**AC servo motor, 400 W, 60 mm flange**

**Who needs it and why**
- We sell servo drives to builders of small robots and packaging machines. They want a matching motor from the same source.
- It will be made for us under contract, 50,000 a year.
- It is a middle-priced product: cost matters, but a field failure costs more than the motor.

**Performance**
- 1.27 N m continuous at 3000 rpm, 3.82 N m peak, 5000 rpm top speed.
- Shaft angle reported to 17 bits within one turn.
- Shaft load: 245 N radial, 17.5 mm in front of the mounting face, and 74 N axial.
- No holding brake; our users' axes do not fall.

**What it must fit**
- Machine face: 60 mm square flange, pilot 50 h7 × 3 mm, four 5.5 mm holes on a 70 mm circle.
- Shaft: 14 h6, ending 30 mm from the face, key 5 × 5 × 22.5 mm with its section to DIN 6885, M5 thread in the end.
- Our drive: three phases from 220 V, 2.5 A continuous and 8 A peak; 5 V and RS-485 for feedback.
- Harness: latched plugs of 4.14 mm pitch, four-way and nine-way, on leads at least 200 mm long.

**Limits**
- At most 160 mm behind the mounting face.
- Nothing rigid more than 15 mm above the 60 mm body.
- At most 1.7 kg without cables.

**Environment and safety**
- Continuous rated load in 40 °C air, on an anodised aluminium plate 250 × 250 × 6 mm.
- IP65, plugs excepted.
- If a cable is torn out, the earth must part last.

**Service**
- A damaged cable can be replaced without disturbing bearings or winding.
- The shaft arrives protected.

---

**What the ratings ask of the metal**

- Power: 1.27 N m × 314 rad/s = 399 W.
- Radial load: the bearings' middles lie 9 and 93 mm behind the mounting face. The rear one sees 245 × 26.5 / 84 = 77 N and the front one 245 + 77 = 322 N.
- Peak torque reacts on the stator and must reach the flange.
- Heat leaves mainly through the flange, so the encoder at the far end runs hot.

**Getting the torque out of a 60 mm square**

1. **The stator is 54 mm across and 50 mm long.** At the middle of the air gap the rated shear is 1.27 / (2π × 0.01545² × 0.05) = 17 kPa. A 35 mm stack would need 1.43 times the current in its slots, and about 1.6 times the copper loss. We have the length, so I spend it on a cooler winding.

2. **Twelve teeth, eight poles.** Nine teeth with eight poles would cog less, but pull the rotor sideways. Twelve and eight are balanced and cog 24 times a turn, every 15°. Two rotor cores set 7.5° apart cancel the main part.

3. **The stator is twelve segments, each wound alone.** Neighbouring coils end up less than 1 mm apart. A one-piece core would need a lane there for the winding needle, and so lose copper. Each tooth takes 53 turns of 0.53 mm wire; four coils in series make a phase of about 2.1 Ω. Hot, at 2.5 A, that is 3 × 2.5² × 2.9 = 54 W.

4. **Magnets sit on the rotor's surface.** Sixteen crowned neodymium magnets are glued to flats. At 5000 rpm each pulls outward with 0.0036 kg × 0.0136 m × 524² = 13 N. Glue carries this, 0.06 MPa where it can bear several, and a 0.2 mm glass-fibre wrap secures it. The running gap is 0.5 mm.

I estimate 0.53 N m/A. Rated torque then takes 2.4 A and peak 7.2 A before saturation. At 5000 rpm the winding generates 0.53 × 524 / √3 = 160 V between lines.

**A body that grips, cools and comes apart**

5. **Extruded aluminium housing between two die-cast ends.** A cast housing 88 mm long with 1.5° draft would gain 2.3 mm of wall along its length. A steel one would add about 0.4 kg and break the mass limit. The extrusion also brings the screw channels and the corner recesses for the M5 mounting screws.

6. **The stator is shrunk in, 0.09 mm tight.** At 100 °C aluminium outgrows steel by 54 × 11×10⁻⁶ × 80 = 0.05 mm, so about half the grip remains. A spring pin clocks the ring.

7. **Four M3 × 95 tie screws hold the body.** Their heads sink 1.5 mm below the mounting face. They are of 23MnB4, which can be hardened to class 10.9, because warm aluminium stretches them. A 2 mm dowel, 29.9 mm off the axis, could take the peak torque alone: 3820 / 29.9 = 128 N, or 41 MPa in shear and about 26 MPa on the aluminium, where both bear over 100.

**Shaft and bearings**

8. **A 6202 in front locates the shaft; a 6001 floats behind.** The front one carries 322 N radially and up to 74 + 43 = 117 N axially with its preload, equivalent to about 0.56 × 322 + 2 × 117 = 414 N. At a catalogue rating near 7.7 kN its calculated life is (7700 / 414)³ × 10⁶ / 180,000 = about 36,000 h at 3000 rpm. The rear one, 28 mm outside, passes the stator's 31.4 mm bore and the ring board's 30 mm hole. The finished rotor can therefore enter from the front with its flange.

9. **The shaft is C45.** Its highest nominal bending stress is in the 14.5 mm relief under the front bearing: 77 N × 79.4 mm / 299 mm³ = 20 MPa. Even tripled for the groove's notch, that is 60 MPa, against about 250 MPa for C45 in rotating bending.

10. **O-rings in both bearing seats stop the outer rings creeping** when the aluminium opens. A wave washer preloads the shaft forward with 43 N.

**Reading the angle at about 100 °C**

11. **Magnetic encoder.** An optical disc needs a closer gap and clean air. Here a magnet in a brass hub stands 2.2 mm from the board, which leaves about 1 mm to the sensor chip (not in the model yet), and a drawn steel shell screens both. The zero is stored electrically, so nothing is adjusted by hand.

**Two cables, low and replaceable**

12. **Both cables unplug inside the motor.** The phases plug through a window in the housing into a socket on the ring board; soldered leads would tie cable replacement to the winding. The power cap's screws clamp the jacket, each jaw biting 0.6 mm. The earth core has about 30 mm of slack and the phases 2 mm, so earth parts last. A cable tie holds the encoder cable, and a loop inside lets the cover come off far enough to unplug it.

13. **Sealing.** A lip seal runs on the shaft and an O-ring sits on each spigot. The cover's and power cap's gaskets are squeezed from 1.2 to 0.9 mm against hard feet. The encoder cap has foam.

**Making 50,000 a year**

- Flange and rear shield: die-cast A380; fits turned afterwards.
- Housing: extruded 6063-T6, sawn, bored in one chucking, milled.
- Laminations: stamped from 0.5 mm M400-50A and interlocked in the die. There are 1,200 stator sheets per motor, so no sheet may need handling.
- Shaft: turned, milled, seal track hardened, seats ground between centres.
- Tie screws: headed and thread-rolled, as standard M3 screws are not so long.
- Insulators, seat, cover, caps, saddle: injection moulded, with draft.
- Liners, sleeve, gaskets, nameplate: die-cut.
- Hub and balance rings: turned brass.
- Encoder shell: drawn steel, zinc plated.
- Power grommet: pressed from HNBR rubber.
- Ring board and encoder board: FR4.
- Bought: bearings, seals, rings, magnets, wire, screws, connectors, cables.

**Order of assembly**

1. Fit insulators, pins and liners to each segment; wind it; fold the liners shut.
2. Close the ring, solder the ring board, fit the guard sleeve, varnish.
3. Heat the housing to 160 °C and slide the stator in from the rear, along its pin.
4. Press rings and cores on the shaft; glue and wrap the magnets; balance; magnetise.
5. Put the front bearing and its large retaining ring in the flange. Press the rear bearing, then the flange, on the shaft. Fit the small ring through the seal's bore.
6. Fit the rear shield, insert the rotor, tighten the tie screws, press in the lip seal.
7. Connect earth and phases; close the power cap.
8. Fit hub, seat, board and shell; plug in the lead; close cover and encoder cap.
9. Store the zero, test, add key, transport cap and nameplate.

**Check against the brief**

- Machine face, shaft, key, M5: met in nominal size (60 mm square, pilot 50 × 3 mm, 5.5 mm holes on 70 mm; shaft 14 mm, 30 mm out, key 5 × 5 × 22.5 mm). The pilot's h7 and the shaft's h6 must still go into the model's tolerances.
- Length: met, 143 mm of 160 mm.
- Height over the body: met, 0.9 + 12.6 = 13.5 mm of 15 mm.
- Mass: met on an estimate of 1.48 kg against 1.7 kg; to be weighed.
- Rated torque at 2.5 A, peak at 8 A, 5000 rpm: to be tested. Saturation could use up the 0.8 A in hand at the peak, so that field must be calculated first.
- 17-bit angle over RS-485: to be tested.
- Shaft loads: met for strength. A rearward push above the 43 N preload shifts the shaft by up to 0.2 mm of ring play, plus the bearing's own. The chip's data must show that its gap allows this; if not, the rings must fit closer.
- Continuous load at 40 °C: to be tested. This is the tightest point. I estimate about 100 °C at the encoder's connector, which is rated for 105 °C. Poor contact at the flange uses up that margin, so the board's socket and plug must be changed for a pair rated at 125 °C.
- IP65: to be tested. The encoder cap has both screws at its front, so its rear edge relies on soft foam; if that leaks, the cap needs a rear screw.
- Earth parts last: met by the core lengths.
- Plugs and leads: met; both leads are over 250 mm long.
- Cable replacement: met.
- No brake: the shaft turns freely without power, as accepted.
- Shaft protection: met by the transport cap.
- Middle price: not costed; parts and labour must be priced before tooling.

design.py (build123d, millimetres) builds the pieces and their assembly, and ends with product, the parts list, where each made piece names the folder of its shop programs. Its other words: bodies: what moves as one, the first standing still; joins: how the copies of a body hold; joints: a tree, each at 0 in the pose drawn; flexible: thin and springy; cables: drawn only; order: each copy with the way it comes from, and how far; show: about six seconds of the product at work; stands: false if it is held, hung or bolted down; mounted: what a wall, door or bench holds; in_place: wound, tied or threaded where it sits; yearly: how many are made in a year; spec: the ratings, loads, sizes and flows of such a product; drives: what moves each axis; tools: tool points with their payload; tolerances: datums, sizes and fits that matter, by piece. Part 1 of 2:

FILE: design.py
"""AC servo motor, 60 mm flange: 400 W, 220 V, 1.27 N m at 3000 rpm; 12 teeth, 8 poles, 17-bit magnetic encoder."""

from functools import cache
from math import cos, radians, sin, tan

from build123d import *


# Round pieces are built about their own Z, which points to the rear of the motor, with Y up.
# Names that end in _at are stations: distances behind the mounting face.

# Frame
frame = 60
axis_height = frame / 2
corner_recess, corner_r, corner_edge_r = 20, 5, 1.5  # room for the mounting screws
tie_spot = (17, 26.5)  # one of four, a quarter turn apart
tie_length, tie_thread, tie_shank_d, m3_head_d, m3_head_h, m3_socket, m3_socket_depth = 95, 10, 2.68, 5.5, 3, 2.5, 1.6  # head as ISO 4762
dowel_spot, dowel_d, dowel_length, dowel_depth = (-12, -27.4), 2, 6, 3.5  # ISO 2338
m3_clear, m3_core = 3.4, 2.5
lead_in = 0.5
slip = 0.02  # play of a turned spigot, on the diameter
stock = 0.4  # left on the castings for turning
outer_draft, inner_draft, mould_draft, cast_fillet, small_fillet = 1.5, 4, 1, 0.8, 0.5

flange_t, flange_corner_r = 7, 3
pilot_d, pilot_h = 50, 3
bolt_circle, bolt_hole, bolt_core = 70, 5.5, 4.9
pockets, pocket_inner_r, pocket_outer_r, pocket_rib, pocket_corner_r = 6, 16.3, 22.3, 4, 1.2
pocket_depth = 4.5
notch_w, notch_depth = 6.6, 4.5
seal_d, seal_w, seal_at, seal_oversize = 25, 4, -2.7, 0.2
seal_stop_d, bearing_relief_d, bearing_relief_at = 23, 30, 2.6  # the shaft's retaining ring passes the stop, opened to 22.6
front_hub_d, front_hub_end, front_web_at = 41, 17.5, 4.5
spigot_h, spigot_wall, cast_rib = 3.5, 2.4, 2.2
oring_cord, oring_groove_w, oring_groove_depth, oring_land = 1, 1.3, 0.8, 0.9

# Bearings and their rings
front_bearing = dict(bore=15, outside=35, width=11, inner_ring=21.4, outer_ring=21.9)  # 6202
rear_bearing = dict(bore=12, outside=28, width=8, inner_ring=17.1, outer_ring=17.6)  # 6001
front_bearing_at, rear_bearing_at = 3.5, 89
front_bearing_end = front_bearing_at + front_bearing["width"]
front_seat_band = [-0.013, 0.003]  # K6
bore_clip_t, bore_clip_groove_d, bore_clip_groove_w = 1.5, 37, 1.6  # DIN 472, 35
shaft_clip_t, shaft_clip_groove_d, shaft_clip_groove_w = 1, 14.3, 1.1  # DIN 471, 15
front_creep_ring_at, creep_ring_at = 9, 93  # an O-ring in each seat keeps the outer ring from creeping round in the warm aluminium
wave_gap, wave_free, wave_t, wave_outside, wave_bore, waves = 1.5, 2.15, 0.35, 27.4, 22, 3  # 43 N; 30 to 57 N over 0.2 either way

# Housing
housing_at, housing_length = flange_t, 88
fine_ribs, fine_rib_from, fine_rib_pitch, fine_rib_r, fine_rib_depth = 9, 10, 1, 0.35, 0.25
extruded_bore, front_register_d, stator_seat_d = 52, 53, 54
window_at, window_length, window_w, window_r = 87, 8, 17.6, 2.2
stator_pin_at, stator_pin_d, stator_pin_length, stator_pin_wall = 73.5, 2, 5, 0.4  # ISO 8752: clocks the stator and holds the cable saddle
earth_at, earth_y = 83.2, 12.3  # under the power cap, on a spot that is masked from the paint
cap_screw_at, cap_screw_y, cap_drill_depth, cap_tap_depth = 74.5, 13, 4.9, 4.1

# Rear shield
shield_at, shield_t = housing_at + housing_length, 6
shield_web, rear_hub_d, shaft_hole_d = 3, 34, 10.5
rear_hub_h = shield_at - rear_bearing_at + lead_in
register_d, register_h = 16, 1.5  # centres the encoder
boss_circle_r, boss_d = 21, 6.6
shield_end = shield_at + shield_t

# Shaft: end 14 h6 x 30 with a DIN 6885 key and an M5 hole
shaft_d, shaft_out, shaft_step_at = 14, 30, -5  # the shoulder keeps a hub off the pilot
key_w, key_length, key_at, keyway_depth = 5, 22.5, -17.5, 3
keyway_w = key_w - 0.02  # P9
key_turn = -25
end_thread, end_core, end_thread_depth, end_drill_depth = 5, 4.2, 10, 13
bearing_press, core_press = 0.01, 0.03
collar_d, core_bore, neck_d, tail_d, tail_at, shaft_end_at = 19, 15, 14.5, 8, 97.5, 110
tail_flat_r, tail_flat_at, tail_centre_d, tail_centre_depth = 3.3, 104.5, 2, 3
relief_w, relief_depth = 0.9, 0.25  # run-out for the grinding wheel

# Laminations: the die presses each sheet's pegs into the pits of the next, and ends a pack with a pierced sheet
stack_at, sheet_t, sheets = 26, 0.5, 100
stack_length = sheets * sheet_t
interlock_d, interlock_h, interlock_grip, punch_r = 1.2, 0.25, 0.02, 0.25

# Stator: twelve segments, each wound by itself on a spindle, then closed into a ring
teeth, stator_bore, tooth_w, slot_opening = 12, 31.4, 4, 2
half_pitch = 180 / teeth
tooth_from, tooth_to = 16.7, 23.9  # the flat back of the tooth's tip and the flat inner face of the yoke
shrink_fit = 0.09  # half of it is left with the housing at 100 C; it goes in with the housing at 160 C
tongue_circle_r, tongue_r, tongue_h, tongue_play = 25.9, 0.6, 0.4, 0.02  # between neighbours
back_groove_r, back_groove_w = 26.4, 2.2  # the middle of its round floor, and its width
stator_interlocks = [(18.5, 0), (23, 0)]
insulator_d, insulator_bore, insulator_gap, insulator_play, insulator_draft = 52.6, 31.8, 0.15, 0.05, 0.5
saddle_h, saddle_r, inner_wall_h, post_h, post_w, tab_h = 3, 0.7, 5.2, 7.6, 2.2, 2
peg_circle_r, peg_d, peg_hole, peg_proud = 24.9, 1.4, 1.6, 1.1
pin_spot, pin_d, pin_grip, pin_seat_h, pin_depth, pin_proud = (25, 2.3), 1, 0.01, 5.5, 3, 0.5
liner_t, liner_r, liner_out, liner_gap, liner_lap = 0.2, 0.4, 2.3, 0.05, 2.2  # the way from wire to iron is 2.5 at least
# 53 turns, 0.6 at most over the enamel, lie in layers of 11, 10, 11, 9, 7, 4 and 1, and fill three quarters of the coil's section
turns, wire_d, wrap_h = 53, 0.53, 1.5
board_t = 1.6
ring_board_at, ring_board_bore, pin_hole = stack_at + stack_length + post_h, 30, 1.3
phase_pitch, phase_tail_y, phase_tail_proud = 5, 18.7, 0.3
phase_socket_y, phase_socket_size, phase_socket_mouth, phase_socket_foot, phase_key = 17.6, (16.2, 7.3, 4.6), (14.4, 5.5, 3.4), 1.2, 1.2
phase_plug_length, phase_plug_lip = 12.3, 0.8
guard_sleeve_t, guard_sleeve_length, guard_sleeve_seam = 0.25, 14.5, 0.6  # keeps the solder joints 3 from the housing by any way; the seam is in degrees
guard_notch_at, guard_notch_angle = 86.3, 34

# Rotor
poles, skew = 8, 7.5
core_flat_r, core_d, magnet_play = 12.5, 28.2, 0.1
magnet_w, magnet_t, magnet_edge, magnet_length = 9.6, 2.5, 1, 24.8
rotor_interlock_r = 10
core_key_w, core_key_r, core_keyway_w, core_keyway_r = 2.95, 6.5, 3, 6.3
wrap_t = 0.2
balance_d, balance_t, balance_press = 28, 4, 0.05  # tighter than the cores, as warm brass grows more than the shaft
balance_bore = core_bore + core_press - balance_press  # H7

# Encoder
hub_d, hub_socket, hub_web, hub_vent_d, set_screw_length = 15, 6.5, 2.3, 3, 4
sense_magnet_d, sense_magnet_t, glue_gap = 10, 2.5, 0.04
hub_at = shaft_end_at - hub_socket
hub_length = hub_socket + hub_web + sense_magnet_t
seat_d, seat_t, seat_h, seat_tube_d, seat_tube_bore, seat_play = 48, 2, 16, 30.8, 25.4, 0.15
board_d, board_screw_r, board_hole, board_boss_d, tapping_pilot, tapping_depth = 30, 11.5, 2.4, 4.6, 1.8, 8.6
board_peg_r, board_peg_angles, board_peg_d, board_peg_hole = 13.6, (45, 270), 1.15, 1.3
board_at = shield_end + seat_h
socket_y, socket_size, socket_mouth, socket_ears = 8, (8, 3.7, 4.7), (6.4, 2.7, 3), (11.4, 2.8, 3)  # Molex PicoBlade 53398, 5-way
board_plug_h, board_plug_lip, board_plug_rib, plug_grip = 4, (8, 3.2, 0.7), (0.3, 0.8), 0.02  # Molex PicoBlade 51021, 5-way
shell_t, shell_bore, shell_depth, shell_r, shell_window, shell_window_r = 0.5, 31.4, 19.5, 2, (11.5, 7.5), 1.5

# Gaskets
gasket_t, gasket_gap, foot_play = 1.2, 0.9, 0.3
foam_t, foam_gap, foam_land = 1.5, 1, 1.6  # soft enough for the encoder cap, whose screws are both at its front
cover_gasket_bore, foot_r = 49, 2.6

# Encoder cover
cover_at, cover_end, cover_wall, cover_draft = shield_end + gasket_gap, 143, 2, 0.75
cover_length = cover_end - cover_at
cover_flat_w, flute_spot, flute_r, cover_edge_r = 28, (16.8, 27.1), 4.3, 1
cover_lip, ear_length, ear_from, ear_nick = 2.5, 7.3, (11, 21), 1.5
cover_screw_spot, cover_screw_seat, cover_counterbore = (-16.2, 26), 4.2, 6.2
cover_window_at, cover_window = 122.6, (9, 13.8)
cover_rib_w, cover_rib_depth, cover_rib_tie, cover_pilot_depth = 4.4, 8.8, 5.7, 7.6  # the pilot holes are blind, so no water follows the screws

# Cable caps: built upright, X along the motor, from the middle of their underside
cap_level, cap_wall, cap_edge_r = frame + gasket_gap, 1.7, 0.6
power_cap_at, power_cap_size = 79, (32, 35, 12.6)
power_cap_shoulder, power_cap_bevel, power_cap_rear_bevel = 6.2, 2.8, 4
cap_recess_w, cap_recess_floor = 6.8, 5.8
power_cable_d, power_cable_h = 7.5, 4.8
grommet_neck, grommet_body, grommet_length, grommet_grip, grommet_back = 9.4, 12.4, 4, 0.3, 1.8
clamp_at, clamp_t, clamp_bite = 76.5, 2, 0.6  # the cap's screws squeeze the jacket between two jaws, each biting so far
clamp_base_at, clamp_base, clamp_jaw_h, clamp_play = 74.7, (7.6, 12.4, 1.8), 4.1, 0.15
encoder_cap_at, encoder_cap_size = 121.3, (23.6, 23, 9.7)
encoder_cap_level = frame + foam_gap
encoder_cap_shoulder, encoder_cap_bevel, encoder_cap_brow, encoder_cap_slope, encoder_cap_brow_w = 3.7, 2, 7.2, 10.2, 20.2
encoder_screw_at, encoder_screw_y, encoder_screw_seat, encoder_seat_d, tapping_clear = 112.3, 7.3, 8, 4.6, 2.5
encoder_cable_d, encoder_cable_at, encoder_cable_h, encoder_cable_rise = 5.5, 112.8, 8, 47
sleeve_d, sleeve_length, sleeve_sunk, sleeve_wall, outlet_d = 7.3, 4, 2.7, 1.3, 5.7
sleeve_pin, outlet_pin = (-3.6, 2.4), (-9, 2.2)  # (place, radius) of two core pins
tie_stop_w, tie_stop_t, tie_stop_foot = 6, 1.4, 1  # a rib behind the cable tie's head takes a push on the cable

# Nameplate and transport cap
nameplate_at, nameplate_size, nameplate_r = 28.3, (41, 29, 0.2), 2
guard_d, guard_length, guard_wall, guard_hump_w, guard_hump_r, guard_draft = 17, 30, 1.1, 7.8, 10.7, 0.6
guard_rib_r, guard_grip = 1.5, 0.3  # the grip at the shaft's tip

# Bought fasteners and fittings
bore_clip = dict(inside_d=31, outside_d=bore_clip_groove_d, t=bore_clip_t, lug_r=15.4, lug_d=4.6)
shaft_clip = dict(inside_d=shaft_clip_groove_d, outside_d=18.2, t=shaft_clip_t, lug_r=9, lug_d=3.2)
tapping_screw = dict(d=2.2, head_d=4.2, head_h=1.8, tip_d=0.4, tip_length=1.8)
earth_screw = dict(d=3, head_d=5.6, head_h=2.4, tip_d=2.3, tip_length=0.35, length=6)
earth_washer = dict(inside_d=3.2, outside_d=6, length=0.4)
outer_screw_length, inner_screw_length, board_screw_length, encoder_screw_length = 10, 8, 9.5, 16
lug_t, lug_reach, lug_barrel_d = 0.7, 10, 2.8
sleeve_grip = 0.2
strap_w, strap_t, strap_head = 2.5, 0.9, (3.4, 4, 4.4)  # cable tie
plug_pitch, encoder_hood, encoder_plug_body, power_plug_body = 4.14, (21, 14, 22), (14, 13.4, 18), (15, 10, 10)
hood_seam = 0.4
flag_w, flag_length, flag_t, flag_twist = 8, 10.5, 0.2, 60


def lean(depth, angle):
    """How far a drafted wall moves over that depth."""
    return depth * tan(radians(angle))


def polar(r, angle):
    return r * cos(radians(angle)), r * sin(radians(angle))


def pinwheel(spot):
    """The four places of a spot, a quarter turn apart."""
    x, y = spot
    return [(x, y), (-y, x), (-x, -y), (y, -x)]


def level(z):
    return Plane.XY.offset(z)


def half_section(*points):
    """A closed outline of (radius, z), ready to revolve. A third number rounds that corner."""
    with BuildSketch(Plane.XZ) as section:
        Polygon(*[p[:2] for p in points], align=None)
        for r, z, radius in (p for p in points if len(p) == 3):
            fillet(section.vertices().sort_by_distance((r, z, 0))[0], radius)
    return section.sketch


def band(inside_d, outside_d, z0, z1):
    return half_section((inside_d / 2, z0), (outside_d / 2, z0), (outside_d / 2, z1), (inside_d / 2, z1))


def floor_edges(builder, z):
    """The edges round the level faces at z."""
    return builder.faces().filter_by(Plane.XY).filter_by_position(Axis.Z, z - 0.01, z + 0.01).edges()


@cache
def drilled(d, depth, thread=0, thread_depth=0, mouth=0):
    """A blind hole down from z = 0 with the drill's point, its thread at the major diameter, and a countersunk mouth."""
    top = (thread or d) / 2
    rim = [(mouth / 2, 0), (top, top - mouth / 2)] if mouth else [(top, 0)]
    step = [(top, -thread_depth), (d / 2, -thread_depth)] if thread else []
    with BuildPart() as hole:
        revolve(half_section((0, 0), *rim, *step, (d / 2, -depth), (0, -depth - lean(d / 2, 31))), Axis.Z)
    return hole.part


@cache
def frame_outline():
    """The square with recessed corners that housing, rear shield and cover share."""
    with BuildSketch() as outline:
        Rectangle(frame, frame)
        with Locations(*pinwheel((corner_recess + frame / 2, corner_recess + frame / 2))):
            RectangleRounded(frame, frame, corner_r, mode=Mode.SUBTRACT)
        fillet([v for v in outline.vertices() if max(abs(v.X), abs(v.Y)) > frame / 2 - 0.01], corner_edge_r)
    return outline.sketch


# ---------------------------------------------------------------- front flange

bolt_spots = pinwheel(polar(bolt_circle / 2, 45))
front_spigot_r, front_spigot_end = (front_register_d - slip) / 2, flange_t + spigot_h
past_corners = frame * 0.72
front_creep_groove_d, front_creep_groove_at = front_bearing["outside"] + 2 * oring_groove_depth, front_creep_ring_at - oring_groove_w / 2
flange_face_path = [(pilot_d / 2 - lead_in, -pilot_h), (pilot_d / 2, lead_in - pilot_h), (pilot_d / 2, 0), (past_corners, 0)]
seal_bore_path = [(seal_d / 2 + lead_in, -pilot_h), (seal_d / 2, lead_in - pilot_h), (seal_d / 2, seal_at + seal_w), (seal_stop_d / 2 - 1, seal_at + seal_w)]
front_hub_path = [(front_hub_d / 2 - lead_in, front_hub_end), (front_hub_d / 2, front_hub_end - lead_in), (front_hub_d / 2, front_spigot_end)]
front_spigot_path = [(front_spigot_r - lead_in, front_spigot_end), (front_spigot_r, front_spigot_end - lead_in), (front_spigot_r, flange_t), (past_corners, flange_t)]
front_bore_r = front_bearing["outside"] / 2
front_bore_path = [(front_bore_r + lead_in, front_hub_end), (front_bore_r, front_hub_end - lead_in), (front_bore_r, front_bearing_at), (bearing_relief_d / 2 - 1, front_bearing_at)]


@cache
def flange_casting():
    """As it leaves the die, which parts at the plate's rear face."""
    parting, hub_top, spigot_top = flange_t + stock, front_hub_end + stock, front_spigot_end + stock
    hub_r, spigot_r, spigot_inside = front_hub_d / 2 + stock, front_spigot_r + stock, front_spigot_r - spigot_wall
    bore_r, bore_floor = front_bore_r - 0.25, front_bearing_at + stock
    with BuildPart() as casting:
        with BuildSketch(level(parting)):
            RectangleRounded(frame, frame, flange_corner_r)
        extrude(amount=-parting - stock, taper=outer_draft)
        revolve(half_section((0, -pilot_h), (pilot_d / 2 + stock - 0.1, -pilot_h), (pilot_d / 2 + stock + 0.05, -stock), (0, -stock)), Axis.Z)
        revolve(half_section((0, parting), (spigot_r + 0.1, parting), (spigot_r - 0.1, spigot_top), (0, spigot_top)), Axis.Z)
        # the well for the front end turns, with the bearing hub and its ribs standing in it
        revolve(half_section((0, front_web_at), (spigot_inside - lean(spigot_top - front_web_at, inner_draft), front_web_at), (spigot_inside, spigot_top), (0, spigot_top)), Axis.Z, mode=Mode.SUBTRACT)
        revolve(half_section((0, front_web_at), (hub_r + lean(hub_top - front_web_at, outer_draft), front_web_at), (hub_r, hub_top), (0, hub_top)), Axis.Z)
        with BuildSketch(level(front_web_at)):
            with PolarLocations((hub_r + spigot_inside) / 2, pockets, 90):
                Rectangle(spigot_inside - hub_r + 2, cast_rib + 0.6)
        extrude(amount=spigot_top - front_web_at - 1.5, taper=inner_draft)
        fillet(floor_edges(casting, front_web_at), cast_fillet)
        # cored bores for seal and bearing
        revolve(half_section(
            (0, -pilot_h), (seal_d / 2 - 0.3, -pilot_h), (seal_stop_d / 2, bearing_relief_at),
            (bearing_relief_d / 2 - 0.2, bearing_relief_at, cast_fillet), (bearing_relief_d / 2, bore_floor), (bore_r - lean(hub_top - bore_floor, 2.3), bore_floor, small_fillet),
            (bore_r, hub_top), (0, hub_top)),
            Axis.Z, mode=Mode.SUBTRACT)
        # pockets in the pilot
        with BuildSketch(level(-pilot_h)) as pocket:
            Circle(pocket_outer_r)
            Circle(pocket_inner_r, mode=Mode.SUBTRACT)
            with PolarLocations(pocket_outer_r, pockets, 90):
                Rectangle(pocket_outer_r, pocket_rib, mode=Mode.SUBTRACT)
            fillet(pocket.vertices(), pocket_corner_r)
        extrude(amount=pocket_depth, taper=inner_draft, mode=Mode.SUBTRACT)
        fillet(floor_edges(casting, pocket_depth - pilot_h), cast_fillet)
        # notches for the heads of the tie screws
        with BuildSketch(level(-stock)):
            with PolarLocations(0, 4):
                with Locations((tie_spot[0], tie_spot[1] + notch_w / 2)):
                    SlotCenterToCenter(notch_w, notch_w + 0.3, rotation=90)
        extrude(amount=notch_depth + stock, taper=inner_draft, mode=Mode.SUBTRACT)
        with BuildSketch(level(-stock)):
            with Locations(*bolt_spots):
                Circle(bolt_core / 2)
        extrude(amount=parting + stock, taper=3, mode=Mode.SUBTRACT)
    return casting.part


def make_front_flange():
    front, rear = -pilot_h - 1, front_hub_end + 1
    with BuildPart() as flange:
        add(flange_casting())
        revolve(half_section((flange_face_path[0][0], front), *flange_face_path, (past_corners, front)), Axis.Z, mode=Mode.SUBTRACT)
        revolve(half_section((seal_bore_path[-1][0], -pilot_h), *seal_bore_path), Axis.Z, mode=Mode.SUBTRACT)
        revolve(half_section((0, rear), (0, front_hub_end), *front_hub_path, *front_spigot_path, (past_corners, rear)), Axis.Z, mode=Mode.SUBTRACT)
        revolve(half_section((front_bore_path[-1][0], front_hub_end), *front_bore_path), Axis.Z, mode=Mode.SUBTRACT)
        revolve(band(front_bearing["bore"], bore_clip_groove_d, front_bearing_end, front_bearing_end + bore_clip_groove_w), Axis.Z, mode=Mode.SUBTRACT)
        revolve(band(0, front_creep_groove_d, front_creep_groove_at, front_creep_groove_at + oring_groove_w), Axis.Z, mode=Mode.SUBTRACT)
        groove_at = flange_t + oring_land
        revolve(band(front_register_d - 2 * oring_groove_depth, frame, groove_at, groove_at + oring_groove_w), Axis.Z, mode=Mode.SUBTRACT)
        with Locations(level(flange_t)):
            with Locations(*bolt_spots):
                Hole(bolt_hole / 2)
            with Locations(*pinwheel(tie_spot)):
                Hole(m3_clear / 2)
            with Locations(dowel_spot):
                add(drilled(dowel_d, dowel_depth, mouth=dowel_d + 0.6), mode=Mode.SUBTRACT)
    return flange.part


# ---------------------------------------------------------------- housing

stator_stop = stack_at - housing_at
housing_bore_path = [(stator_seat_d / 2 + lead_in, housing_length), (stator_seat_d / 2, housing_length - lead_in), (stator_seat_d / 2, stator_stop), (front_register_d / 2, stator_stop), (front_register_d / 2, 0)]


@cache
def housing_section():
    """The extruded section: two bands of fine ribs on each side, and four channels for the tie screws."""
    groove_x = frame / 2 + fine_rib_r - fine_rib_depth
    with BuildSketch() as section:
        add(frame_outline())
        with Locations(*[(side * groove_x, up * (fine_rib_from + k * fine_rib_pitch)) for side in (1, -1) for up in (1, -1) for k in range(fine_ribs)]):
            Circle(fine_rib_r, mode=Mode.SUBTRACT)
        Circle(extruded_bore / 2, mode=Mode.SUBTRACT)
        with Locations(*pinwheel(tie_spot)):
            Circle(m3_clear / 2, mode=Mode.SUBTRACT)
    return section.sketch


def make_housing():
    top = Plane(origin=(0, frame / 2, 0), x_dir=(-1, 0, 0), z_dir=(0, 1, 0))
    with BuildPart() as housing:
        extrude(housing_section(), amount=housing_length)
        revolve(half_section((0, housing_length), *housing_bore_path[:-1], (front_register_d / 2, lead_in), (front_register_d / 2 + lead_in, 0), (0, 0)), Axis.Z, mode=Mode.SUBTRACT)
        # window for the phase plug
        with BuildSketch(top):
            with Locations((0, window_at - housing_at)):
                RectangleRounded(window_w, window_length, window_r)
            with Locations((0, stator_pin_at - housing_at)):
                Circle(stator_pin_d / 2)
            with Locations((-earth_y, earth_at - housing_at)):
                Circle(earth_screw["d"] / 2)
        extrude(amount=-frame / 4, mode=Mode.SUBTRACT)
        with Locations(top):
            with Locations((cap_screw_y, cap_screw_at - housing_at), (-cap_screw_y, cap_screw_at - housing_at)):
                add(drilled(m3_core, cap_drill_depth, 3, cap_tap_depth), mode=Mode.SUBTRACT)
        with Locations(Pos(*dowel_spot, housing_length), Pos(*dowel_spot, 0) * Rot(180, 0, 0)):
            add(drilled(dowel_d + 0.1, dowel_depth + 0.5, mouth=dowel_d + 0.6), mode=Mode.SUBTRACT)
    return housing.part


# ---------------------------------------------------------------- rear shield

rear_spigot_r, rear_bore_r = (stator_seat_d - slip) / 2, rear_bearing["outside"] / 2
rear_pocket_floor = rear_bearing_at + rear_bearing["width"] + wave_gap - shield_at
creep_groove_at = creep_ring_at - shield_at - oring_groove_w / 2
seat_screw_spots = [(0, boss_circle_r), (0, -boss_circle_r)]
rear_hub_path = [(rear_hub_d / 2 - lead_in, -rear_hub_h), (rear_hub_d / 2, lead_in - rear_hub_h), (rear_hub_d / 2, -spigot_h)]
rear_spigot_path = [(rear_spigot_r - lead_in, -spigot_h), (rear_spigot_r, lead_in - spigot_h), (rear_spigot_r, 0), (past_corners, 0)]
rear_bore_path = [(rear_bore_r + lead_in, -rear_hub_h), (rear_bore_r, lead_in - rear_hub_h), (rear_bore_r, rear_pocket_floor), (shaft_hole_d / 2 - 1, rear_pocket_floor)]
register_path = [(register_d / 2 - lead_in, shield_t + register_h), (register_d / 2, shield_t + register_h - lead_in), (register_d / 2, shield_t), (past_corners, shield_t)]


@cache
def shield_casting():
    """As it leaves the die, which parts at the plate's front face."""
    back, floor, spigot_top, hub_top = shield_t + stock, shield_t - shield_web, -spigot_h - stock, -rear_hub_h - stock
    hub_r, spigot_r, spigot_inside = rear_hub_d / 2 + stock, rear_spigot_r + stock, rear_spigot_r - spigot_wall
    bore_r, bore_floor, register_top = rear_bore_r - 0.25, rear_pocket_floor - stock, shield_t + register_h
    with BuildPart() as casting:
        with BuildSketch(level(-stock)):
            add(frame_outline())
        extrude(amount=back + stock, taper=outer_draft)
        revolve(half_section((0, back), (register_d / 2 + stock + 0.1, back), (register_d / 2 + stock, register_top), (0, register_top)), Axis.Z)
        revolve(half_section((0, -stock), (spigot_r + 0.1, -stock), (spigot_r - 0.1, spigot_top), (0, spigot_top)), Axis.Z)
        # the well, with the bearing hub, ribs and screw bosses standing in it
        revolve(half_section((0, floor), (spigot_inside - lean(floor - spigot_top, inner_draft), floor), (spigot_inside, spigot_top), (0, spigot_top)), Axis.Z, mode=Mode.SUBTRACT)
        revolve(half_section((0, floor), (hub_r + lean(floor - hub_top, outer_draft), floor), (hub_r, hub_top), (0, hub_top)), Axis.Z)
        with BuildSketch(level(floor)):
            with PolarLocations(boss_circle_r, 6, 90):
                Rectangle(spigot_inside - hub_r + 3, cast_rib + 0.6)
            with PolarLocations(boss_circle_r, 2, 90):
                Rectangle(spigot_inside - hub_r + 3, boss_d)
        extrude(amount=-floor - stock - 0.6, taper=inner_draft)
        fillet(floor_edges(casting, floor), cast_fillet)
        revolve(half_section(
            (0, hub_top), (bore_r, hub_top), (bore_r - lean(bore_floor - hub_top, 2.8), bore_floor, small_fillet), (shaft_hole_d / 2 + 0.35, bore_floor), (shaft_hole_d / 2, register_top), (0, register_top)),
            Axis.Z, mode=Mode.SUBTRACT)
    return casting.part


def make_rear_shield():
    front, rear = -rear_hub_h - 1, shield_t + register_h + 1
    with BuildPart() as shield:
        add(shield_casting())
        revolve(half_section((0, front), (0, -rear_hub_h), *rear_hub_path, *rear_spigot_path, (past_corners, front)), Axis.Z, mode=Mode.SUBTRACT)
        revolve(half_section((rear_bore_path[-1][0], -rear_hub_h), *rear_bore_path), Axis.Z, mode=Mode.SUBTRACT)
        revolve(half_section((register_path[0][0], rear), *register_path, (past_corners, rear)), Axis.Z, mode=Mode.SUBTRACT)
        revolve(band(stator_seat_d - 2 * oring_groove_depth, frame, -oring_land - oring_groove_w, -oring_land), Axis.Z, mode=Mode.SUBTRACT)
        revolve(band(0, rear_bearing["outside"] + 2 * oring_groove_depth, creep_groove_at, creep_groove_at + oring_groove_w), Axis.Z, mode=Mode.SUBTRACT)
        with Locations(*pinwheel(tie_spot), *pinwheel(cover_screw_spot), *seat_screw_spots):
            Hole(3 / 2)
        with Locations(Pos(*dowel_spot, 0) * Rot(180, 0, 0)):
            add(drilled(dowel_d, dowel_depth, mouth=dowel_d + 0.6), mode=Mode.SUBTRACT)
    return shield.part


def make_tie_screw():
    """Longer than any stock M3, so it is headed from wire and has a short rolled thread."""
    r, head_r, thread_end = tie_shank_d / 2, m3_head_d / 2, tie_thread - tie_length
    with BuildPart() as screw:
        revolve(half_section(
            (0, -tie_length), (r - 0.2, -tie_length), (1.5, 0.35 - tie_length), (1.5, thread_end), (r, thread_end), (r, -0.15), (r + 0.15, 0),
            (head_r, 0), (head_r, m3_head_h - 0.3), (head_r - 0.3, m3_head_h), (0, m3_head_h)), Axis.Z)
        with BuildSketch(level(m3_head_h)):
            RegularPolygon(m3_socket / 2, 6, major_radius=False)
        extrude(amount=-m3_socket_depth, mode=Mode.SUBTRACT)
    return screw.part


# ---------------------------------------------------------------- rotor

# The shaft's Z is the station. Its steps, from the drive end: (diameter, from, to)
collar_end, core_seat_end = stack_at - balance_t, stack_at + stack_length + balance_t + lead_in
shaft_steps = dict(
    output=(shaft_d, -shaft_out, shaft_step_at),
    front_journal=(front_bearing["bore"] + bearing_press, shaft_step_at, front_bearing_end),
    collar=(collar_d, front_bearing_end, collar_end),
    core_seat=(core_bore + core_press, collar_end, core_seat_end + lead_in),
    neck=(neck_d, core_seat_end + lead_in, rear_bearing_at),
    rear_journal=(rear_bearing["bore"] + bearing_press, rear_bearing_at, tail_at),
    tail=(tail_d - slip, tail_at, shaft_end_at))
# Grooves: (diameter, from, width)
shaft_grooves = dict(
    output=(shaft_d - 2 * relief_depth, shaft_step_at - relief_w, relief_w),
    clip=(shaft_clip_groove_d, front_bearing_at - shaft_clip_groove_w, shaft_clip_groove_w),
    front_journal=(front_bearing["bore"] - 2 * relief_depth, front_bearing_end - relief_w, relief_w),
    core_seat=(core_bore - 2 * relief_depth, collar_end, relief_w),
    rear_journal=(rear_bearing["bore"] - 2 * relief_depth, rear_bearing_at, relief_w))
# Lead-ins: the step, its end (1 front, 2 rear), and the size along and across
shaft_chamfers = [("output", 1, 0.5, 0.5), ("front_journal", 1, 0.7, 0.35), ("core_seat", 2, 0.7, 0.26), ("rear_journal", 2, 0.4, 0.3), ("tail", 2, 0.4, 0.4)]
end_mouth, tail_mouth = 6.4, 4  # they take the centres
keyway_floor = Plane(origin=(0, shaft_d / 2 - keyway_depth, key_at), x_dir=(0, 0, 1), z_dir=(0, 1, 0))


def make_shaft():
    with BuildPart() as shaft:
        for d, z0, z1 in shaft_steps.values():
            revolve(band(0, d, z0, z1), Axis.Z)
        for d, z0, w in shaft_grooves.values():
            revolve(band(d, collar_d, z0, z0 + w), Axis.Z, mode=Mode.SUBTRACT)
        for step, end, along, across in shaft_chamfers:
            r, z, inward = shaft_steps[step][0] / 2, shaft_steps[step][end], 1 if end == 1 else -1
            revolve(half_section((r - across, z), (r + across, z), (r + across, z + 2 * inward * along)), Axis.Z, mode=Mode.SUBTRACT)
        with BuildSketch(keyway_floor):
            SlotOverall(key_length, keyway_w)
        extrude(amount=key_w, mode=Mode.SUBTRACT)
        # keyway for the rotor cores, open to the rear, and the flat for the magnet hub's set screw
        with BuildSketch(keyway_floor.offset(core_keyway_r - keyway_floor.origin.Y)):
            SlotCenterPoint(((stack_at + rear_bearing_at) / 2 - key_at, 0), (rear_bearing_at - key_at, 0), core_keyway_w)
        extrude(amount=core_keyway_w, mode=Mode.SUBTRACT)
        with Locations((0, tail_flat_r, tail_flat_at)):
            Box(tail_d, tail_d, tail_d, align=(Align.CENTER, Align.MIN, Align.MIN), mode=Mode.SUBTRACT)
        with Locations(Pos(0, 0, -shaft_out) * Rot(180, 0, 0)):
            add(drilled(end_core, end_drill_depth, end_thread, end_thread_depth, end_mouth), mode=Mode.SUBTRACT)
        with Locations((0, 0, shaft_end_at)):
            add(drilled(tail_centre_d, tail_centre_depth, mouth=tail_mouth), mode=Mode.SUBTRACT)
    return shaft.part


def make_key():
    with BuildPart() as key:
        with BuildSketch():
            SlotOverall(key_length, key_w)
        extrude(amount=key_w)
        chamfer(key.edges().group_by(Axis.Z)[0] + key.edges().group_by(Axis.Z)[-1], 0.3)
    return key.part


def lamination(outline, interlocks, pierced=False):
    """A sheet with half-sheared pegs, or the last of a pack, with holes that take them."""
    with BuildPart() as sheet:
        extrude(outline, amount=sheet_t)
        with Locations(*interlocks):
            if pierced:
                Hole((interlock_d - interlock_grip) / 2)
            else:
                Cylinder(interlock_d / 2, sheet_t + interlock_h, align=(Align.CENTER, Align.CENTER, Align.MIN))
                Cylinder((interlock_d - interlock_grip) / 2, interlock_h, align=(Align.CENTER, Align.CENTER, Align.MIN), mode=Mode.SUBTRACT)
    return sheet.part


rotor_interlocks = pinwheel(polar(rotor_interlock_r, 45))


@cache
def rotor_outline():
    """Eight flats for the magnets, with a locating rib between each two. They stand half the skew off the key, so the rear core is the front one turned over."""
    with BuildSketch() as bore:
        Circle(core_bore / 2)
        with Locations((0, core_key_r)):
            Rectangle(core_key_w, core_bore, align=(Align.CENTER, Align.MIN), mode=Mode.SUBTRACT)
        fillet(bore.vertices().group_by(Axis.Y)[-2], punch_r)
    with BuildSketch() as outline:
        Circle(core_d / 2)
        with PolarLocations(core_flat_r + magnet_t, poles, skew / 2):
            Rectangle(2 * magnet_t, magnet_w + magnet_play, mode=Mode.SUBTRACT)
        fillet(outline.vertices(), punch_r)
        add(bore.sketch, mode=Mode.SUBTRACT)
    return outline.sketch


def make_rotor_lamination():
    return lamination(rotor_outline(), rotor_interlocks)


def make_rotor_end_lamination():
    return lamination(rotor_outline(), rotor_interlocks, pierced=True)


def make_magnet():
    """Crowned, so that the field is close to a sine wave. X points away from the shaft."""
    with BuildPart() as magnet:
        with BuildSketch():
            with BuildLine():
                Polyline((magnet_edge, magnet_w / 2), (0.25, magnet_w / 2), (0, magnet_w / 2 - 0.25), (0, 0.25 - magnet_w / 2), (0.25, -magnet_w / 2), (magnet_edge, -magnet_w / 2))
                ThreePointArc((magnet_edge, -magnet_w / 2), (magnet_t, 0), (magnet_edge, magnet_w / 2))
            make_face()
        extrude(amount=magnet_length)
    return magnet.part


def make_tube(inside_d, outside_d, length):
    with BuildPart() as tube:
        revolve(band(inside_d, outside_d, 0, length), Axis.Z)
    return tube.part


def make_balance_ring():
    with BuildPart() as ring:
        revolve(band(balance_bore, balance_d, 0, balance_t), Axis.Z)
        chamfer(ring.edges().filter_by(GeomType.CIRCLE), 0.3)
    return ring.part


hub_pocket_at = hub_length - sense_magnet_t
set_screw_way = Plane(origin=(0, hub_d / 2, hub_socket / 2), x_dir=(1, 0, 0), z_dir=(0, 1, 0))


def make_magnet_hub():
    with BuildPart() as hub:
        revolve(band(hub_vent_d, hub_d, 0, hub_length), Axis.Z)
        revolve(band(0, tail_d, 0, hub_socket), Axis.Z, mode=Mode.SUBTRACT)
        revolve(band(0, sense_magnet_d + glue_gap, hub_pocket_at, hub_length), Axis.Z, mode=Mode.SUBTRACT)
        ends = hub.edges().filter_by(GeomType.CIRCLE).group_by(Axis.Z)
        chamfer(ends[0] + ends[-1], 0.3)
        with BuildSketch(set_screw_way):
            Circle(3 / 2)
        extrude(amount=-hub_d / 2, mode=Mode.SUBTRACT)
    return hub.part


def guard_outline(wall):
    with BuildSketch() as outline:
        Circle(guard_d / 2 - wall)
        Rectangle(guard_hump_w - 2 * wall, guard_hump_r - wall, align=(Align.CENTER, Align.MIN))
        fillet(outline.vertices().group_by(Axis.Y)[-1], 1.6 - wall)
        fillet([v for v in outline.vertices() if 0 < v.Y < guard_d / 2 - wall], 0.5 + wall)
    return outline.sketch


@cache
def guard_room():
    """The inside of the transport cap, with three ribs. For all their draft, they grip the shaft from its tip to its shoulder."""
    with BuildPart() as room:
        with BuildSketch():
            add(guard_outline(guard_wall))
            with PolarLocations(shaft_d / 2 - guard_grip + lean(shaft_out + shaft_step_at, guard_draft) + guard_rib_r, 3, 270):
                Circle(guard_rib_r, mode=Mode.SUBTRACT)
        extrude(amount=guard_length - guard_wall)
        draft(room.faces().filter_by(Plane.XY, reverse=True), Plane.XY, guard_draft)
    return room.part


def make_transport_cap():
    """Z runs from its mouth to its closed end."""
    with BuildPart() as cap:
        extrude(guard_outline(0), amount=guard_length)
        draft(cap.faces().filter_by(Plane.XY, reverse=True), Plane.XY, guard_draft)
        fillet(cap.edges().group_by(Axis.Z)[-1], 0.6)
        add(guard_room(), mode=Mode.SUBTRACT)
    return cap.part


# ---------------------------------------------------------------- stator

# A segment's tooth lies along +X.

def beside_joint(x, gap):
    """The point at x that stands so far off the joint with the next segment."""
    return x, lean(x, half_pitch) - gap / cos(radians(half_pitch))


def sector(x0, x1, gap):
    """A segment's share of the ring from x0 to x1, less a gap along both joints."""
    side = [beside_joint(x, gap) for x in (x0, x1)]
    with BuildSketch() as share:
        Polygon(*[(x, -y) for x, y in side], *side[::-1], align=None)
    return share.sketch


@cache
def segment_outline():
    """Tip, tooth and yoke, with a tongue on one joint and its groove on the other. The groove in its back takes the insulators and the stator pin."""
    with BuildSketch() as outline:
        add(sector(stator_bore / 2 - 1, tooth_from, slot_opening / 2))
        add(sector(tooth_to, frame / 2, 0))
        with Locations(((tooth_from + tooth_to) / 2, 0)):
            Rectangle(tooth_to - tooth_from, tooth_w)
        Circle((stator_seat_d + shrink_fit) / 2, mode=Mode.INTERSECT)
        Circle(stator_bore / 2, mode=Mode.SUBTRACT)
        with Locations((back_groove_r + back_groove_w / 2, 0)):
            SlotCenterToCenter(back_groove_w, back_groove_w, mode=Mode.SUBTRACT)
        fillet([v for v in outline.vertices() if abs(v.Y) < beside_joint(v.X, 0.1)[1] and abs(v.Y) > back_groove_w / 2 + 0.1], punch_r)
        for side, grow, mode in ((1, 0, Mode.ADD), (-1, tongue_play, Mode.SUBTRACT)):
            with Locations(Rot(0, 0, side * half_pitch) * Pos(tongue_circle_r, tongue_h - tongue_r)):
                Circle(tongue_r + grow, mode=mode)
    return outline.sketch


def make_stator_lamination():
    return lamination(segment_outline(), stator_interlocks)


def make_stator_end_lamination():
    return lamination(segment_outline(), stator_interlocks, pierced=True)


pin_spots = [(pin_spot[0], side * pin_spot[1]) for side in (1, -1)]
pin_length = pin_depth + post_h - pin_seat_h + board_t + pin_proud


@cache
def make_end_insulator():
    """Lies on a segment at z = 0. The wire runs over a rounded saddle between two walls; the outer one carries the terminal pins and the ring board."""
    with BuildSketch() as inner_wall:
        add(sector(stator_bore / 2 - 1, tooth_from, insulator_gap))
        Circle(insulator_bore / 2, mode=Mode.SUBTRACT)
    with BuildSketch() as outer_wall:
        add(sector(tooth_to, frame / 2, tongue_h + insulator_gap))
        Circle(insulator_d / 2, mode=Mode.INTERSECT)
    with BuildPart() as insulator:
        extrude(inner_wall.sketch, amount=inner_wall_h, taper=insulator_draft)
        extrude(outer_wall.sketch, amount=post_h, taper=insulator_draft)
        with BuildSketch(Plane.YZ.offset(tooth_from - liner_t)) as saddle:
            Rectangle(tooth_w, saddle_h, align=(Align.CENTER, Align.MIN))
            fillet(saddle.vertices().group_by(Axis.Y)[-1], saddle_r)
        extrude(amount=tooth_to - tooth_from + 2 * liner_t)
        # a notch round each pin, where the wire is wrapped on
        with BuildSketch(level(post_h)):
            with Locations(*pin_spots):
                Rectangle(tooth_w, 2 * pin_spot[1] - post_w)
        extrude(amount=pin_seat_h - post_h, taper=insulator_draft, mode=Mode.SUBTRACT)
        with Locations(level(pin_seat_h)):
            with Locations(*pin_spots):
                Hole((pin_d - pin_grip) / 2, pin_depth)
        # the peg finds the ring board before the pins do
        with Locations((peg_circle_r, 0, post_h)):
            Cylinder(peg_d / 2, board_t + peg_proud, align=(Align.CENTER, Align.CENTER, Align.MIN))
        chamfer(insulator.edges().group_by(Axis.Z)[-1], 0.3)
        # two tabs beside the tooth's tip and one in the back groove set it on the segment
        with BuildSketch():
            add(inner_wall.sketch)
            add(sector(stator_bore / 2 - 1, tooth_to, slot_opening / 2 - insulator_play), mode=Mode.SUBTRACT)
            with Locations((back_groove_r, 0)):
                Circle(back_groove_w / 2 - insulator_play)
            Circle(insulator_d / 2, mode=Mode.INTERSECT)
        extrude(amount=-tab_h, taper=insulator_draft)
    return insulator.part


lap_from = tooth_from + liner_r
lap_to, short_flap_gap = lap_from + liner_lap, liner_gap + liner_t + 0.02
liner_length = stack_length + 2 * liner_out


def liner_path(skin=0):
    """The liner's outer face (skin = 0) or its inner: a short flap, the tooth's tip, its flank, the yoke, and a long flap that laps the short one."""
    x0, x1, flank = tooth_from + skin, tooth_to - skin, tooth_w / 2 + skin
    return [beside_joint(lap_to, short_flap_gap + skin), beside_joint(x0, short_flap_gap + skin), (x0, flank),
            (x1, flank), beside_joint(x1, liner_gap + skin), beside_joint(lap_from, liner_gap + skin)]


def make_slot_liner():
    """Wraps one side of a coil all round, against the iron and against the next phase. Its flaps stand open until the tooth is wound."""
    outer, inner = liner_path(), liner_path(liner_t)
    with BuildPart() as liner:
        with BuildSketch():
            with BuildLine():
                FilletPolyline(*outer, radius=liner_r)
                FilletPolyline(*inner, radius=liner_r - liner_t)
                Line(outer[0], inner[0])
                Line(outer[-1], inner[-1])
            make_face()
        extrude(amount=liner_length / 2, both=True)
    return liner.part


def make_coil():
    """Wound in layers round the tooth, as far as the liners allow; each end is wrapped round its pin and soldered."""
    x0, x1, flank = tooth_from + liner_t, tooth_to - liner_t, tooth_w / 2 + liner_t
    under_lap, under_flap = short_flap_gap + liner_t, liner_gap + liner_t
    wrap_at = stack_length / 2 + pin_seat_h + liner_t
    with BuildPart() as coil:
        with BuildSketch() as section:
            Polygon((x0, flank), (x1, flank), beside_joint(x1, under_flap), beside_joint(lap_to + wire_d, under_flap), beside_joint(lap_to + liner_t / 2, under_lap), beside_joint(x0, under_lap), align=None)
            ends = section.vertices().group_by(Axis.X)
            fillet(ends[0] + ends[-1], liner_r - liner_t)
        with BuildLine(Plane.YZ.offset(x0)):
            FilletPolyline(*[(u * flank, v * (stack_length / 2 + saddle_h)) for u, v in ((1, -1), (1, 1), (-1, 1), (-1, -1))], radius=saddle_r, close=True)
        sweep()
        with BuildSketch(Plane.YZ.offset(x1 - wire_d)):
            with Locations(*[(y, wrap_at + wrap_h / 3) for _, y in pin_spots]):
                Circle(wire_d / 2)
        extrude(amount=pin_spot[0] - x1)
        with BuildSketch(level(wrap_at)):
            with Locations(*pin_spots):
                Circle(pin_d / 2 + wire_d)
        extrude(amount=wrap_h)
        with Locations(*pin_spots):
            Hole((pin_d + glue_gap) / 2)
    return coil.part


phase_tail_spots = [(side * phase_pitch, phase_tail_y) for side in (1, 0, -1)]  # U, V, W


def make_ring_board():
    with BuildPart() as board:
        with BuildSketch():
            Circle(insulator_d / 2)
            Circle(ring_board_bore / 2, mode=Mode.SUBTRACT)
            with PolarLocations(0, teeth):
                with Locations(*pin_spots):
                    Circle(pin_hole / 2, mode=Mode.SUBTRACT)
            with PolarLocations(peg_circle_r, teeth):
                Circle(peg_hole / 2, mode=Mode.SUBTRACT)
            with Locations(*phase_tail_spots):
                Circle(pin_hole / 2, mode=Mode.SUBTRACT)
        extrude(amount=board_t)
    return board.part


guard_notch_turn = 180 - half_pitch  # from the seam, which so lies between two teeth


def make_guard_sleeve():
    """Film round the pins and the ring board, notched for the phase plug. Its seam is at +X."""
    bore, outside = insulator_d, insulator_d + 2 * guard_sleeve_t
    with BuildPart() as sleeve:
        revolve(band(bore, outside, 0, guard_sleeve_length), Axis.Z, 360 - guard_sleeve_seam)
        notch = band(bore - 1, outside + 1, guard_notch_at - stack_at - stack_length, guard_sleeve_length)
        revolve(notch.rotate(Axis.Z, guard_notch_turn - guard_notch_angle / 2), Axis.Z, guard_notch_angle, mode=Mode.SUBTRACT)
    return sleeve.part


phase_middle = phase_socket_foot + phase_socket_size[2] / 2
phase_mouth = Plane(origin=(0, phase_socket_y + phase_socket_size[1], phase_middle), x_dir=(-1, 0, 0), z_dir=(0, 1, 0))


def phase_plug_outline(grow=0):
    """One corner is cut off, so it goes in one way only."""
    with BuildSketch() as outline:
        Rectangle(phase_socket_mouth[0] + grow, phase_socket_mouth[2] + grow)
        chamfer(outline.vertices().sort_by_distance((frame, frame, 0))[0], phase_key)
    return outline.sketch


def make_phase_socket():
    """Stands on the ring board at z = 0, on two feet, and opens toward the housing's window."""
    width, length, _ = phase_socket_size
    with BuildPart() as socket:
        with Locations((0, phase_socket_y, phase_socket_foot)):
            Box(*phase_socket_size, align=(Align.CENTER, Align.MIN, Align.MIN))
        with Locations(*[(side * (width - phase_socket_foot) / 2, phase_socket_y) for side in (1, -1)]):
            Box(phase_socket_foot, length, phase_socket_foot, align=(Align.CENTER, Align.MIN, Align.MIN))
        with BuildSketch(level(phase_socket_foot)):
            with Locations(*phase_tail_spots):
                Circle(pin_d / 2)
        extrude(amount=-phase_socket_foot - board_t - phase_tail_proud)
        with BuildSketch(phase_mouth):
            add(phase_plug_outline())
        extrude(amount=-phase_socket_mouth[1], mode=Mode.SUBTRACT)
    return socket.part


def make_phase_plug():
    """Z runs from its nose to the cores; a lip gives the fingers a hold."""
    with BuildPart() as plug:
        extrude(phase_plug_outline(plug_grip), amount=phase_plug_length)
        chamfer(plug.edges().group_by(Axis.Z)[0], 0.3)
        with Locations((0, 0, phase_plug_length)):
            Box(phase_socket_mouth[0] + 2 * phase_plug_lip, phase_socket_mouth[2], phase_plug_lip, align=(Align.CENTER, Align.CENTER, Align.MAX))
    return plug.part


# ---------------------------------------------------------------- encoder

board_screw_spots = [(board_screw_r, 0), (-board_screw_r, 0)]
boss_core_spots = [(side * (board_screw_r + 0.5), 0) for side in (1, -1)]
board_peg_spots = [polar(board_peg_r, a) for a in board_peg_angles]


@cache
def make_encoder_seat():
    taper = lean(seat_h - seat_t, mould_draft)
    with BuildPart() as seat:
        revolve(half_section(
            ((register_d + seat_play) / 2, 0), (seat_d / 2, 0), (seat_d / 2, seat_t), (seat_tube_d / 2, seat_t, cast_fillet), (seat_tube_d / 2 - taper, seat_h),
            (seat_tube_bore / 2 + taper, seat_h), (seat_tube_bore / 2, seat_t, small_fillet), ((register_d + seat_play) / 2, seat_t)), Axis.Z)
        with BuildSketch(level(seat_t)):
            with PolarLocations(board_screw_r, 2):
                Circle(board_boss_d / 2 + taper)
                Rectangle(3, board_boss_d + 2 * taper, align=(Align.MIN, Align.CENTER))
        extrude(amount=seat_h - seat_t, taper=mould_draft)
        with BuildSketch(level(seat_h)):
            with Locations(*board_peg_spots):
                Circle(board_peg_d / 2)
        extrude(amount=board_t, taper=mould_draft)
        with BuildSketch(level(seat_h)):
            with Locations(*board_screw_spots):
                Circle(tapping_pilot / 2)
        extrude(amount=-tapping_depth, taper=0.5, mode=Mode.SUBTRACT)
        # the bosses are cored from below
        with BuildSketch():
            with Locations(*boss_core_spots):
                Circle(1.4)
        extrude(amount=seat_h - tapping_depth - 1.5, taper=mould_draft, mode=Mode.SUBTRACT)
        with Locations(*seat_screw_spots):
            Hole(m3_clear / 2)
    return seat.part

def make_encoder_board():
    with BuildPart() as board:
        with BuildSketch():
            Circle(board_d / 2)
            with Locations(*board_screw_spots):
                Circle(board_hole / 2, mode=Mode.SUBTRACT)
            with Locations(*board_peg_spots):
                Circle(board_peg_hole / 2, mode=Mode.SUBTRACT)
        extrude(amount=board_t)
    return board.part


def shell_body(skin, brim_d=seat_d):
    """All that lies under the shell's inner face (skin = 0) or its outer face (skin = shell_t)."""
    r, top = shell_bore / 2 + skin, shell_depth + skin
    with BuildPart() as body:
        with BuildSketch(Plane.XZ) as section:
            Polygon((0, -10), (brim_d / 2, -10), (brim_d / 2, skin), (r, skin), (r, top), (0, top), align=None)
            bends = [v for v in section.vertices() if abs(v.X - r) < 0.01]
            fillet(max(bends, key=lambda v: v.Y), shell_r + skin)
            fillet([v for v in section.vertices() if abs(v.X - r) < 0.01 and abs(v.Y - skin) < 0.01], shell_r + shell_t - skin)
        revolve(axis=Axis.Z)
    return body.part


def make_encoder_shell():
    with BuildPart() as shell:
        add(shell_body(shell_t))
        add(shell_body(0), mode=Mode.SUBTRACT)
        with Locations(*seat_screw_spots):
            Hole(m3_clear / 2)
        with BuildSketch(level(shell_depth)):
            with Locations((0, socket_y)):
                RectangleRounded(*shell_window, shell_window_r)
        extrude(amount=shell_t, mode=Mode.SUBTRACT)
    return shell.part


def board_plug_outline(grow=0):
    """A rib at each end, both toward one side, lets it in one way only."""
    width, depth, _ = socket_mouth
    rib_h, rib_w = board_plug_rib
    with BuildSketch() as outline:
        Rectangle(width + grow, depth + grow)
        with Locations((0, (rib_w - depth) / 2)):
            Rectangle(width + 2 * rib_h + grow, rib_w + grow)
    return outline.sketch


def make_board_socket():
    """A low ear at each end carries a solder tab, which takes the plug's pull."""
    with BuildPart() as socket:
        Box(*socket_size, align=(Align.CENTER, Align.CENTER, Align.MIN))
        with Locations((0, -socket_size[1] / 2)):
            Box(*socket_ears, align=(Align.CENTER, Align.MIN, Align.MIN))
        with BuildSketch(level(socket_size[2])):
            add(board_plug_outline())
        extrude(amount=-socket_mouth[2], mode=Mode.SUBTRACT)
    return socket.part


def make_board_plug():
    """Z runs from its nose to the cores; a lip gives the fingers a hold."""
    with BuildPart() as plug:
        extrude(board_plug_outline(plug_grip), amount=board_plug_h)
        with Locations((0, 0, board_plug_h)):
            Box(*board_plug_lip, align=(Align.CENTER, Align.CENTER, Align.MAX))
    return plug.part


# ---------------------------------------------------------------- cover, caps and gaskets

@cache
def cover_outline(wall):
    """Four flats and a round body, with two flutes at each corner that clear the screws."""
    with BuildSketch() as outline:
        Circle(frame / 2 - 0.1 - wall)
        with PolarLocations(0, 2, angular_range=180):
            Rectangle(cover_flat_w, frame - 2 * wall)
        with Locations(*pinwheel(flute_spot), *pinwheel(flute_spot[::-1])):
            Circle(flute_r + wall, mode=Mode.SUBTRACT)
        fillet(outline.vertices(), cover_edge_r)
    return outline.sketch


def ear_corner(r):
    """What lies outside a cover screw, and within r of it: a hard foot on the cover, and a notch in its gasket."""
    with BuildSketch() as corner:
        with PolarLocations(0, 4):
            with Locations((cover_screw_spot[0] + r - 5, cover_screw_spot[1] - r + 5)):
                RectangleRounded(10, 10, r)
    return corner.sketch


cover_top = Plane(origin=(0, frame / 2, 0), x_dir=(-1, 0, 0), z_dir=(0, 1, 0))


@cache
def cover_room():
    """The inside, with a rib under each screw of the encoder cap."""
    rib_start = encoder_screw_at - cover_at - 3
    thinning = lean(cover_end - encoder_screw_at, cover_draft)
    with BuildPart() as room:
        extrude(cover_outline(cover_wall), amount=cover_length - cover_wall)
        draft(room.faces().filter_by(Plane.XY, reverse=True), Plane.XY, cover_draft)
        fillet(room.edges().group_by(Axis.Z)[-1], small_fillet)
        with BuildSketch(level(cover_length)):
            with Locations((encoder_screw_y, frame / 2), (-encoder_screw_y, frame / 2)):
                RectangleRounded(cover_rib_w + 2 * thinning, 2 * (cover_rib_depth + thinning), 1.5)
            with Locations((encoder_screw_y + cover_rib_w, frame / 2), (-encoder_screw_y - cover_rib_w, frame / 2)):
                Rectangle(2 * cover_rib_w, 2 * (cover_rib_tie + thinning))
        extrude(amount=rib_start - cover_length, taper=cover_draft, mode=Mode.SUBTRACT)
    return room.part


@cache
def cover_top_holes():
    """The window for the encoder lead and the two pilot holes, formed by a slide."""
    with BuildPart() as holes:
        with BuildSketch(cover_top):
            with Locations((0, cover_window_at - cover_at)):
                RectangleRounded(*cover_window, 2)
        extrude(amount=-cover_wall - 1, taper=0.5)
        with BuildSketch(cover_top):
            with Locations((encoder_screw_y, encoder_screw_at - cover_at), (-encoder_screw_y, encoder_screw_at - cover_at)):
                Circle(tapping_pilot / 2)
        extrude(amount=-cover_pilot_depth, taper=0.5)
    return holes.part


@cache
def make_encoder_cover():
    with BuildPart() as body:
        extrude(cover_outline(0), amount=cover_length)
        draft(body.faces().filter_by(Plane.XY, reverse=True), Plane.XY, cover_draft)
        fillet(body.edges().group_by(Axis.Z)[-1], 0.4)
    with BuildPart() as cover:
        # a thin lip in the housing's outline, with a thick ear at each screw
        extrude(frame_outline(), amount=ear_length)
        draft(cover.faces().filter_by(Plane.XY, reverse=True), Plane.XY, cover_draft)
        with BuildSketch(level(cover_lip)):
            Rectangle(frame + 2, frame + 2)
            with PolarLocations(0, 4):
                with Locations((-ear_from[0], ear_from[1])):
                    Rectangle(frame / 2, frame / 2, align=(Align.MAX, Align.MIN), mode=Mode.SUBTRACT)
        extrude(amount=ear_length, mode=Mode.SUBTRACT)
        add(body.part)
        with BuildSketch():
            add(ear_corner(foot_r))
            add(frame_outline(), mode=Mode.INTERSECT)
        extrude(amount=-gasket_gap)
        # level seat for the encoder cap
        with BuildSketch(cover_top):
            with Locations((0, encoder_cap_at - cover_at)):
                RectangleRounded(encoder_cap_size[1] - 0.4, encoder_cap_size[0], 0.5)
        extrude(amount=-1)
        add(cover_room(), mode=Mode.SUBTRACT)
        add(cover_top_holes(), mode=Mode.SUBTRACT)
        with BuildSketch(level(ear_length)):
            with Locations(*pinwheel(cover_screw_spot)):
                Circle(cover_counterbore / 2)
        extrude(amount=cover_screw_seat - ear_length, taper=cover_draft, mode=Mode.SUBTRACT)
        with BuildSketch(level(ear_length)):
            with PolarLocations(0, 4):
                with Locations(cover_screw_spot):
                    Rectangle(cover_counterbore, 2, align=(Align.MAX, Align.CENTER))
        extrude(amount=-ear_nick, mode=Mode.SUBTRACT)
        with BuildSketch(level(cover_screw_seat)):
            with Locations(*pinwheel(cover_screw_spot)):
                Circle(m3_clear / 2)
        extrude(amount=-cover_screw_seat - gasket_gap, taper=0.5, mode=Mode.SUBTRACT)
    return cover.part


def make_cover_gasket():
    with BuildPart() as gasket:
        with BuildSketch():
            add(frame_outline())
            add(ear_corner(foot_r + foot_play), mode=Mode.SUBTRACT)
            Circle(cover_gasket_bore / 2, mode=Mode.SUBTRACT)
        extrude(amount=gasket_t)
    return gasket.part


def facet(a, b, c):
    """The plane through three corners, taken anticlockwise from outside."""
    a, b, c = Vector(a), Vector(b), Vector(c)
    return Plane(origin=a, z_dir=(b - a).cross(c - a))


def both_sides(a, b, c):
    mirrored = [(x, -y, z) for x, y, z in (a, c, b)]
    return [facet(a, b, c), facet(*mirrored)]


def faceted(size, wall, facets):
    """A drafted block, cut back to its facets, with its edges rounded."""
    inset = wall + cap_edge_r
    with BuildPart() as block:
        with BuildSketch(level(-cap_edge_r)):
            Rectangle(size[0] - 2 * inset, size[1] - 2 * inset)
        extrude(amount=size[2] - wall, taper=mould_draft)
        for plane in facets:
            split(bisect_by=plane.offset(-inset), keep=Keep.BOTTOM)
        offset(amount=cap_edge_r, kind=Kind.ARC)
        split(bisect_by=Plane.XY, keep=Keep.TOP)
    return block.part


def power_cap_body(wall):
    x, y, top = power_cap_size[0] / 2, power_cap_size[1] / 2, power_cap_size[2]
    low, draw_in = power_cap_shoulder, lean(power_cap_shoulder, mould_draft)
    sides = both_sides((x, y - draw_in, low), (-x, y - draw_in, low), (0, y - power_cap_bevel, top))
    rear = facet((x - draw_in, -y, low), (x - draw_in, y, low), (x - power_cap_rear_bevel, 0, top))
    return faceted(power_cap_size, wall, [*sides, rear])


def cap_screw_slots(width, z=0):
    """From each screw of the power cap out to its side."""
    with BuildSketch(level(z)) as slots:
        with Locations((cap_screw_at - power_cap_at, cap_screw_y + width), (cap_screw_at - power_cap_at, -cap_screw_y - width)):
            SlotCenterToCenter(2 * width, width, rotation=90)
    return slots.sketch


def arch(width, plane, middle=power_cable_h):
    """Round over the power cable and open below, with flanks that lean for the mould."""
    foot = width / 2 + lean(middle, 3)
    with BuildSketch(plane) as outline:
        with BuildLine():
            Polyline((-width / 2, middle), (-foot, 0), (foot, 0), (width / 2, middle))
            ThreePointArc((width / 2, middle), (0, middle + width / 2), (-width / 2, middle))
        make_face()
    return outline.sketch


@cache
def power_cap_room():
    """The inside, with the screw bosses, the cable's arch, a wall that backs the grommet, and the clamp's upper jaw."""
    front = -power_cap_size[0] / 2
    with BuildPart() as room:
        add(power_cap_body(cap_wall))
        extrude(cap_screw_slots(cap_recess_w + 2 * cap_wall, power_cap_size[2]), amount=-power_cap_size[2], taper=mould_draft, mode=Mode.SUBTRACT)
        with BuildSketch(level(power_cap_size[2])):
            with Locations((front + cap_wall + grommet_length + grommet_back / 2, 0)):
                Rectangle(grommet_back, power_cap_size[1])
        extrude(amount=-power_cap_size[2], taper=mould_draft, mode=Mode.SUBTRACT)
        extrude(arch(grommet_neck, Plane.YZ.offset(front)), amount=cap_wall + grommet_length + 2.5, dir=(1, 0, 0))
        with BuildSketch(level(power_cap_size[2])):
            with Locations((clamp_at - power_cap_at, 0)):
                Rectangle(clamp_t + 2 * lean(power_cable_h, mould_draft), 2 * cap_screw_y)
        extrude(amount=clamp_base[2] - gasket_gap - power_cap_size[2], taper=mould_draft, mode=Mode.SUBTRACT)
        extrude(arch(power_cable_d, Plane.YZ.offset(clamp_at - power_cap_at), power_cable_h - clamp_bite), amount=clamp_t, dir=(1, 0, 0), both=True)
    return room.part


@cache
def make_power_cap():
    top = power_cap_size[2]
    with BuildPart() as cap:
        add(power_cap_body(0))
        with BuildSketch():
            add(cap_screw_slots(2 * foot_r + 0.8))
            Rectangle(power_cap_size[0], power_cap_size[1] - foot_play, mode=Mode.INTERSECT)
        extrude(amount=-gasket_gap)
        add(power_cap_room(), mode=Mode.SUBTRACT)
        extrude(cap_screw_slots(cap_recess_w, top), amount=cap_recess_floor - top, taper=mould_draft, mode=Mode.SUBTRACT)
        with BuildSketch(level(cap_recess_floor)):
            with Locations((cap_screw_at - power_cap_at, cap_screw_y), (cap_screw_at - power_cap_at, -cap_screw_y)):
                Circle(m3_clear / 2)
        extrude(amount=-cap_recess_floor - gasket_gap, taper=0.5, mode=Mode.SUBTRACT)
    return cap.part


@cache
def make_power_grommet():
    """Z runs along the cable from the cap's front face. The cap squeezes it round the cable."""
    with BuildPart() as grommet:
        extrude(arch(grommet_neck + 0.2, level(0)), amount=cap_wall + 0.1, dir=(0, 0, 1))
        extrude(arch(grommet_body + 0.4, level(cap_wall + 0.1)), amount=grommet_length - 0.1, dir=(0, 0, 1))
        with Locations((0, power_cable_h)):
            Hole((power_cable_d - grommet_grip) / 2)
    return grommet.part
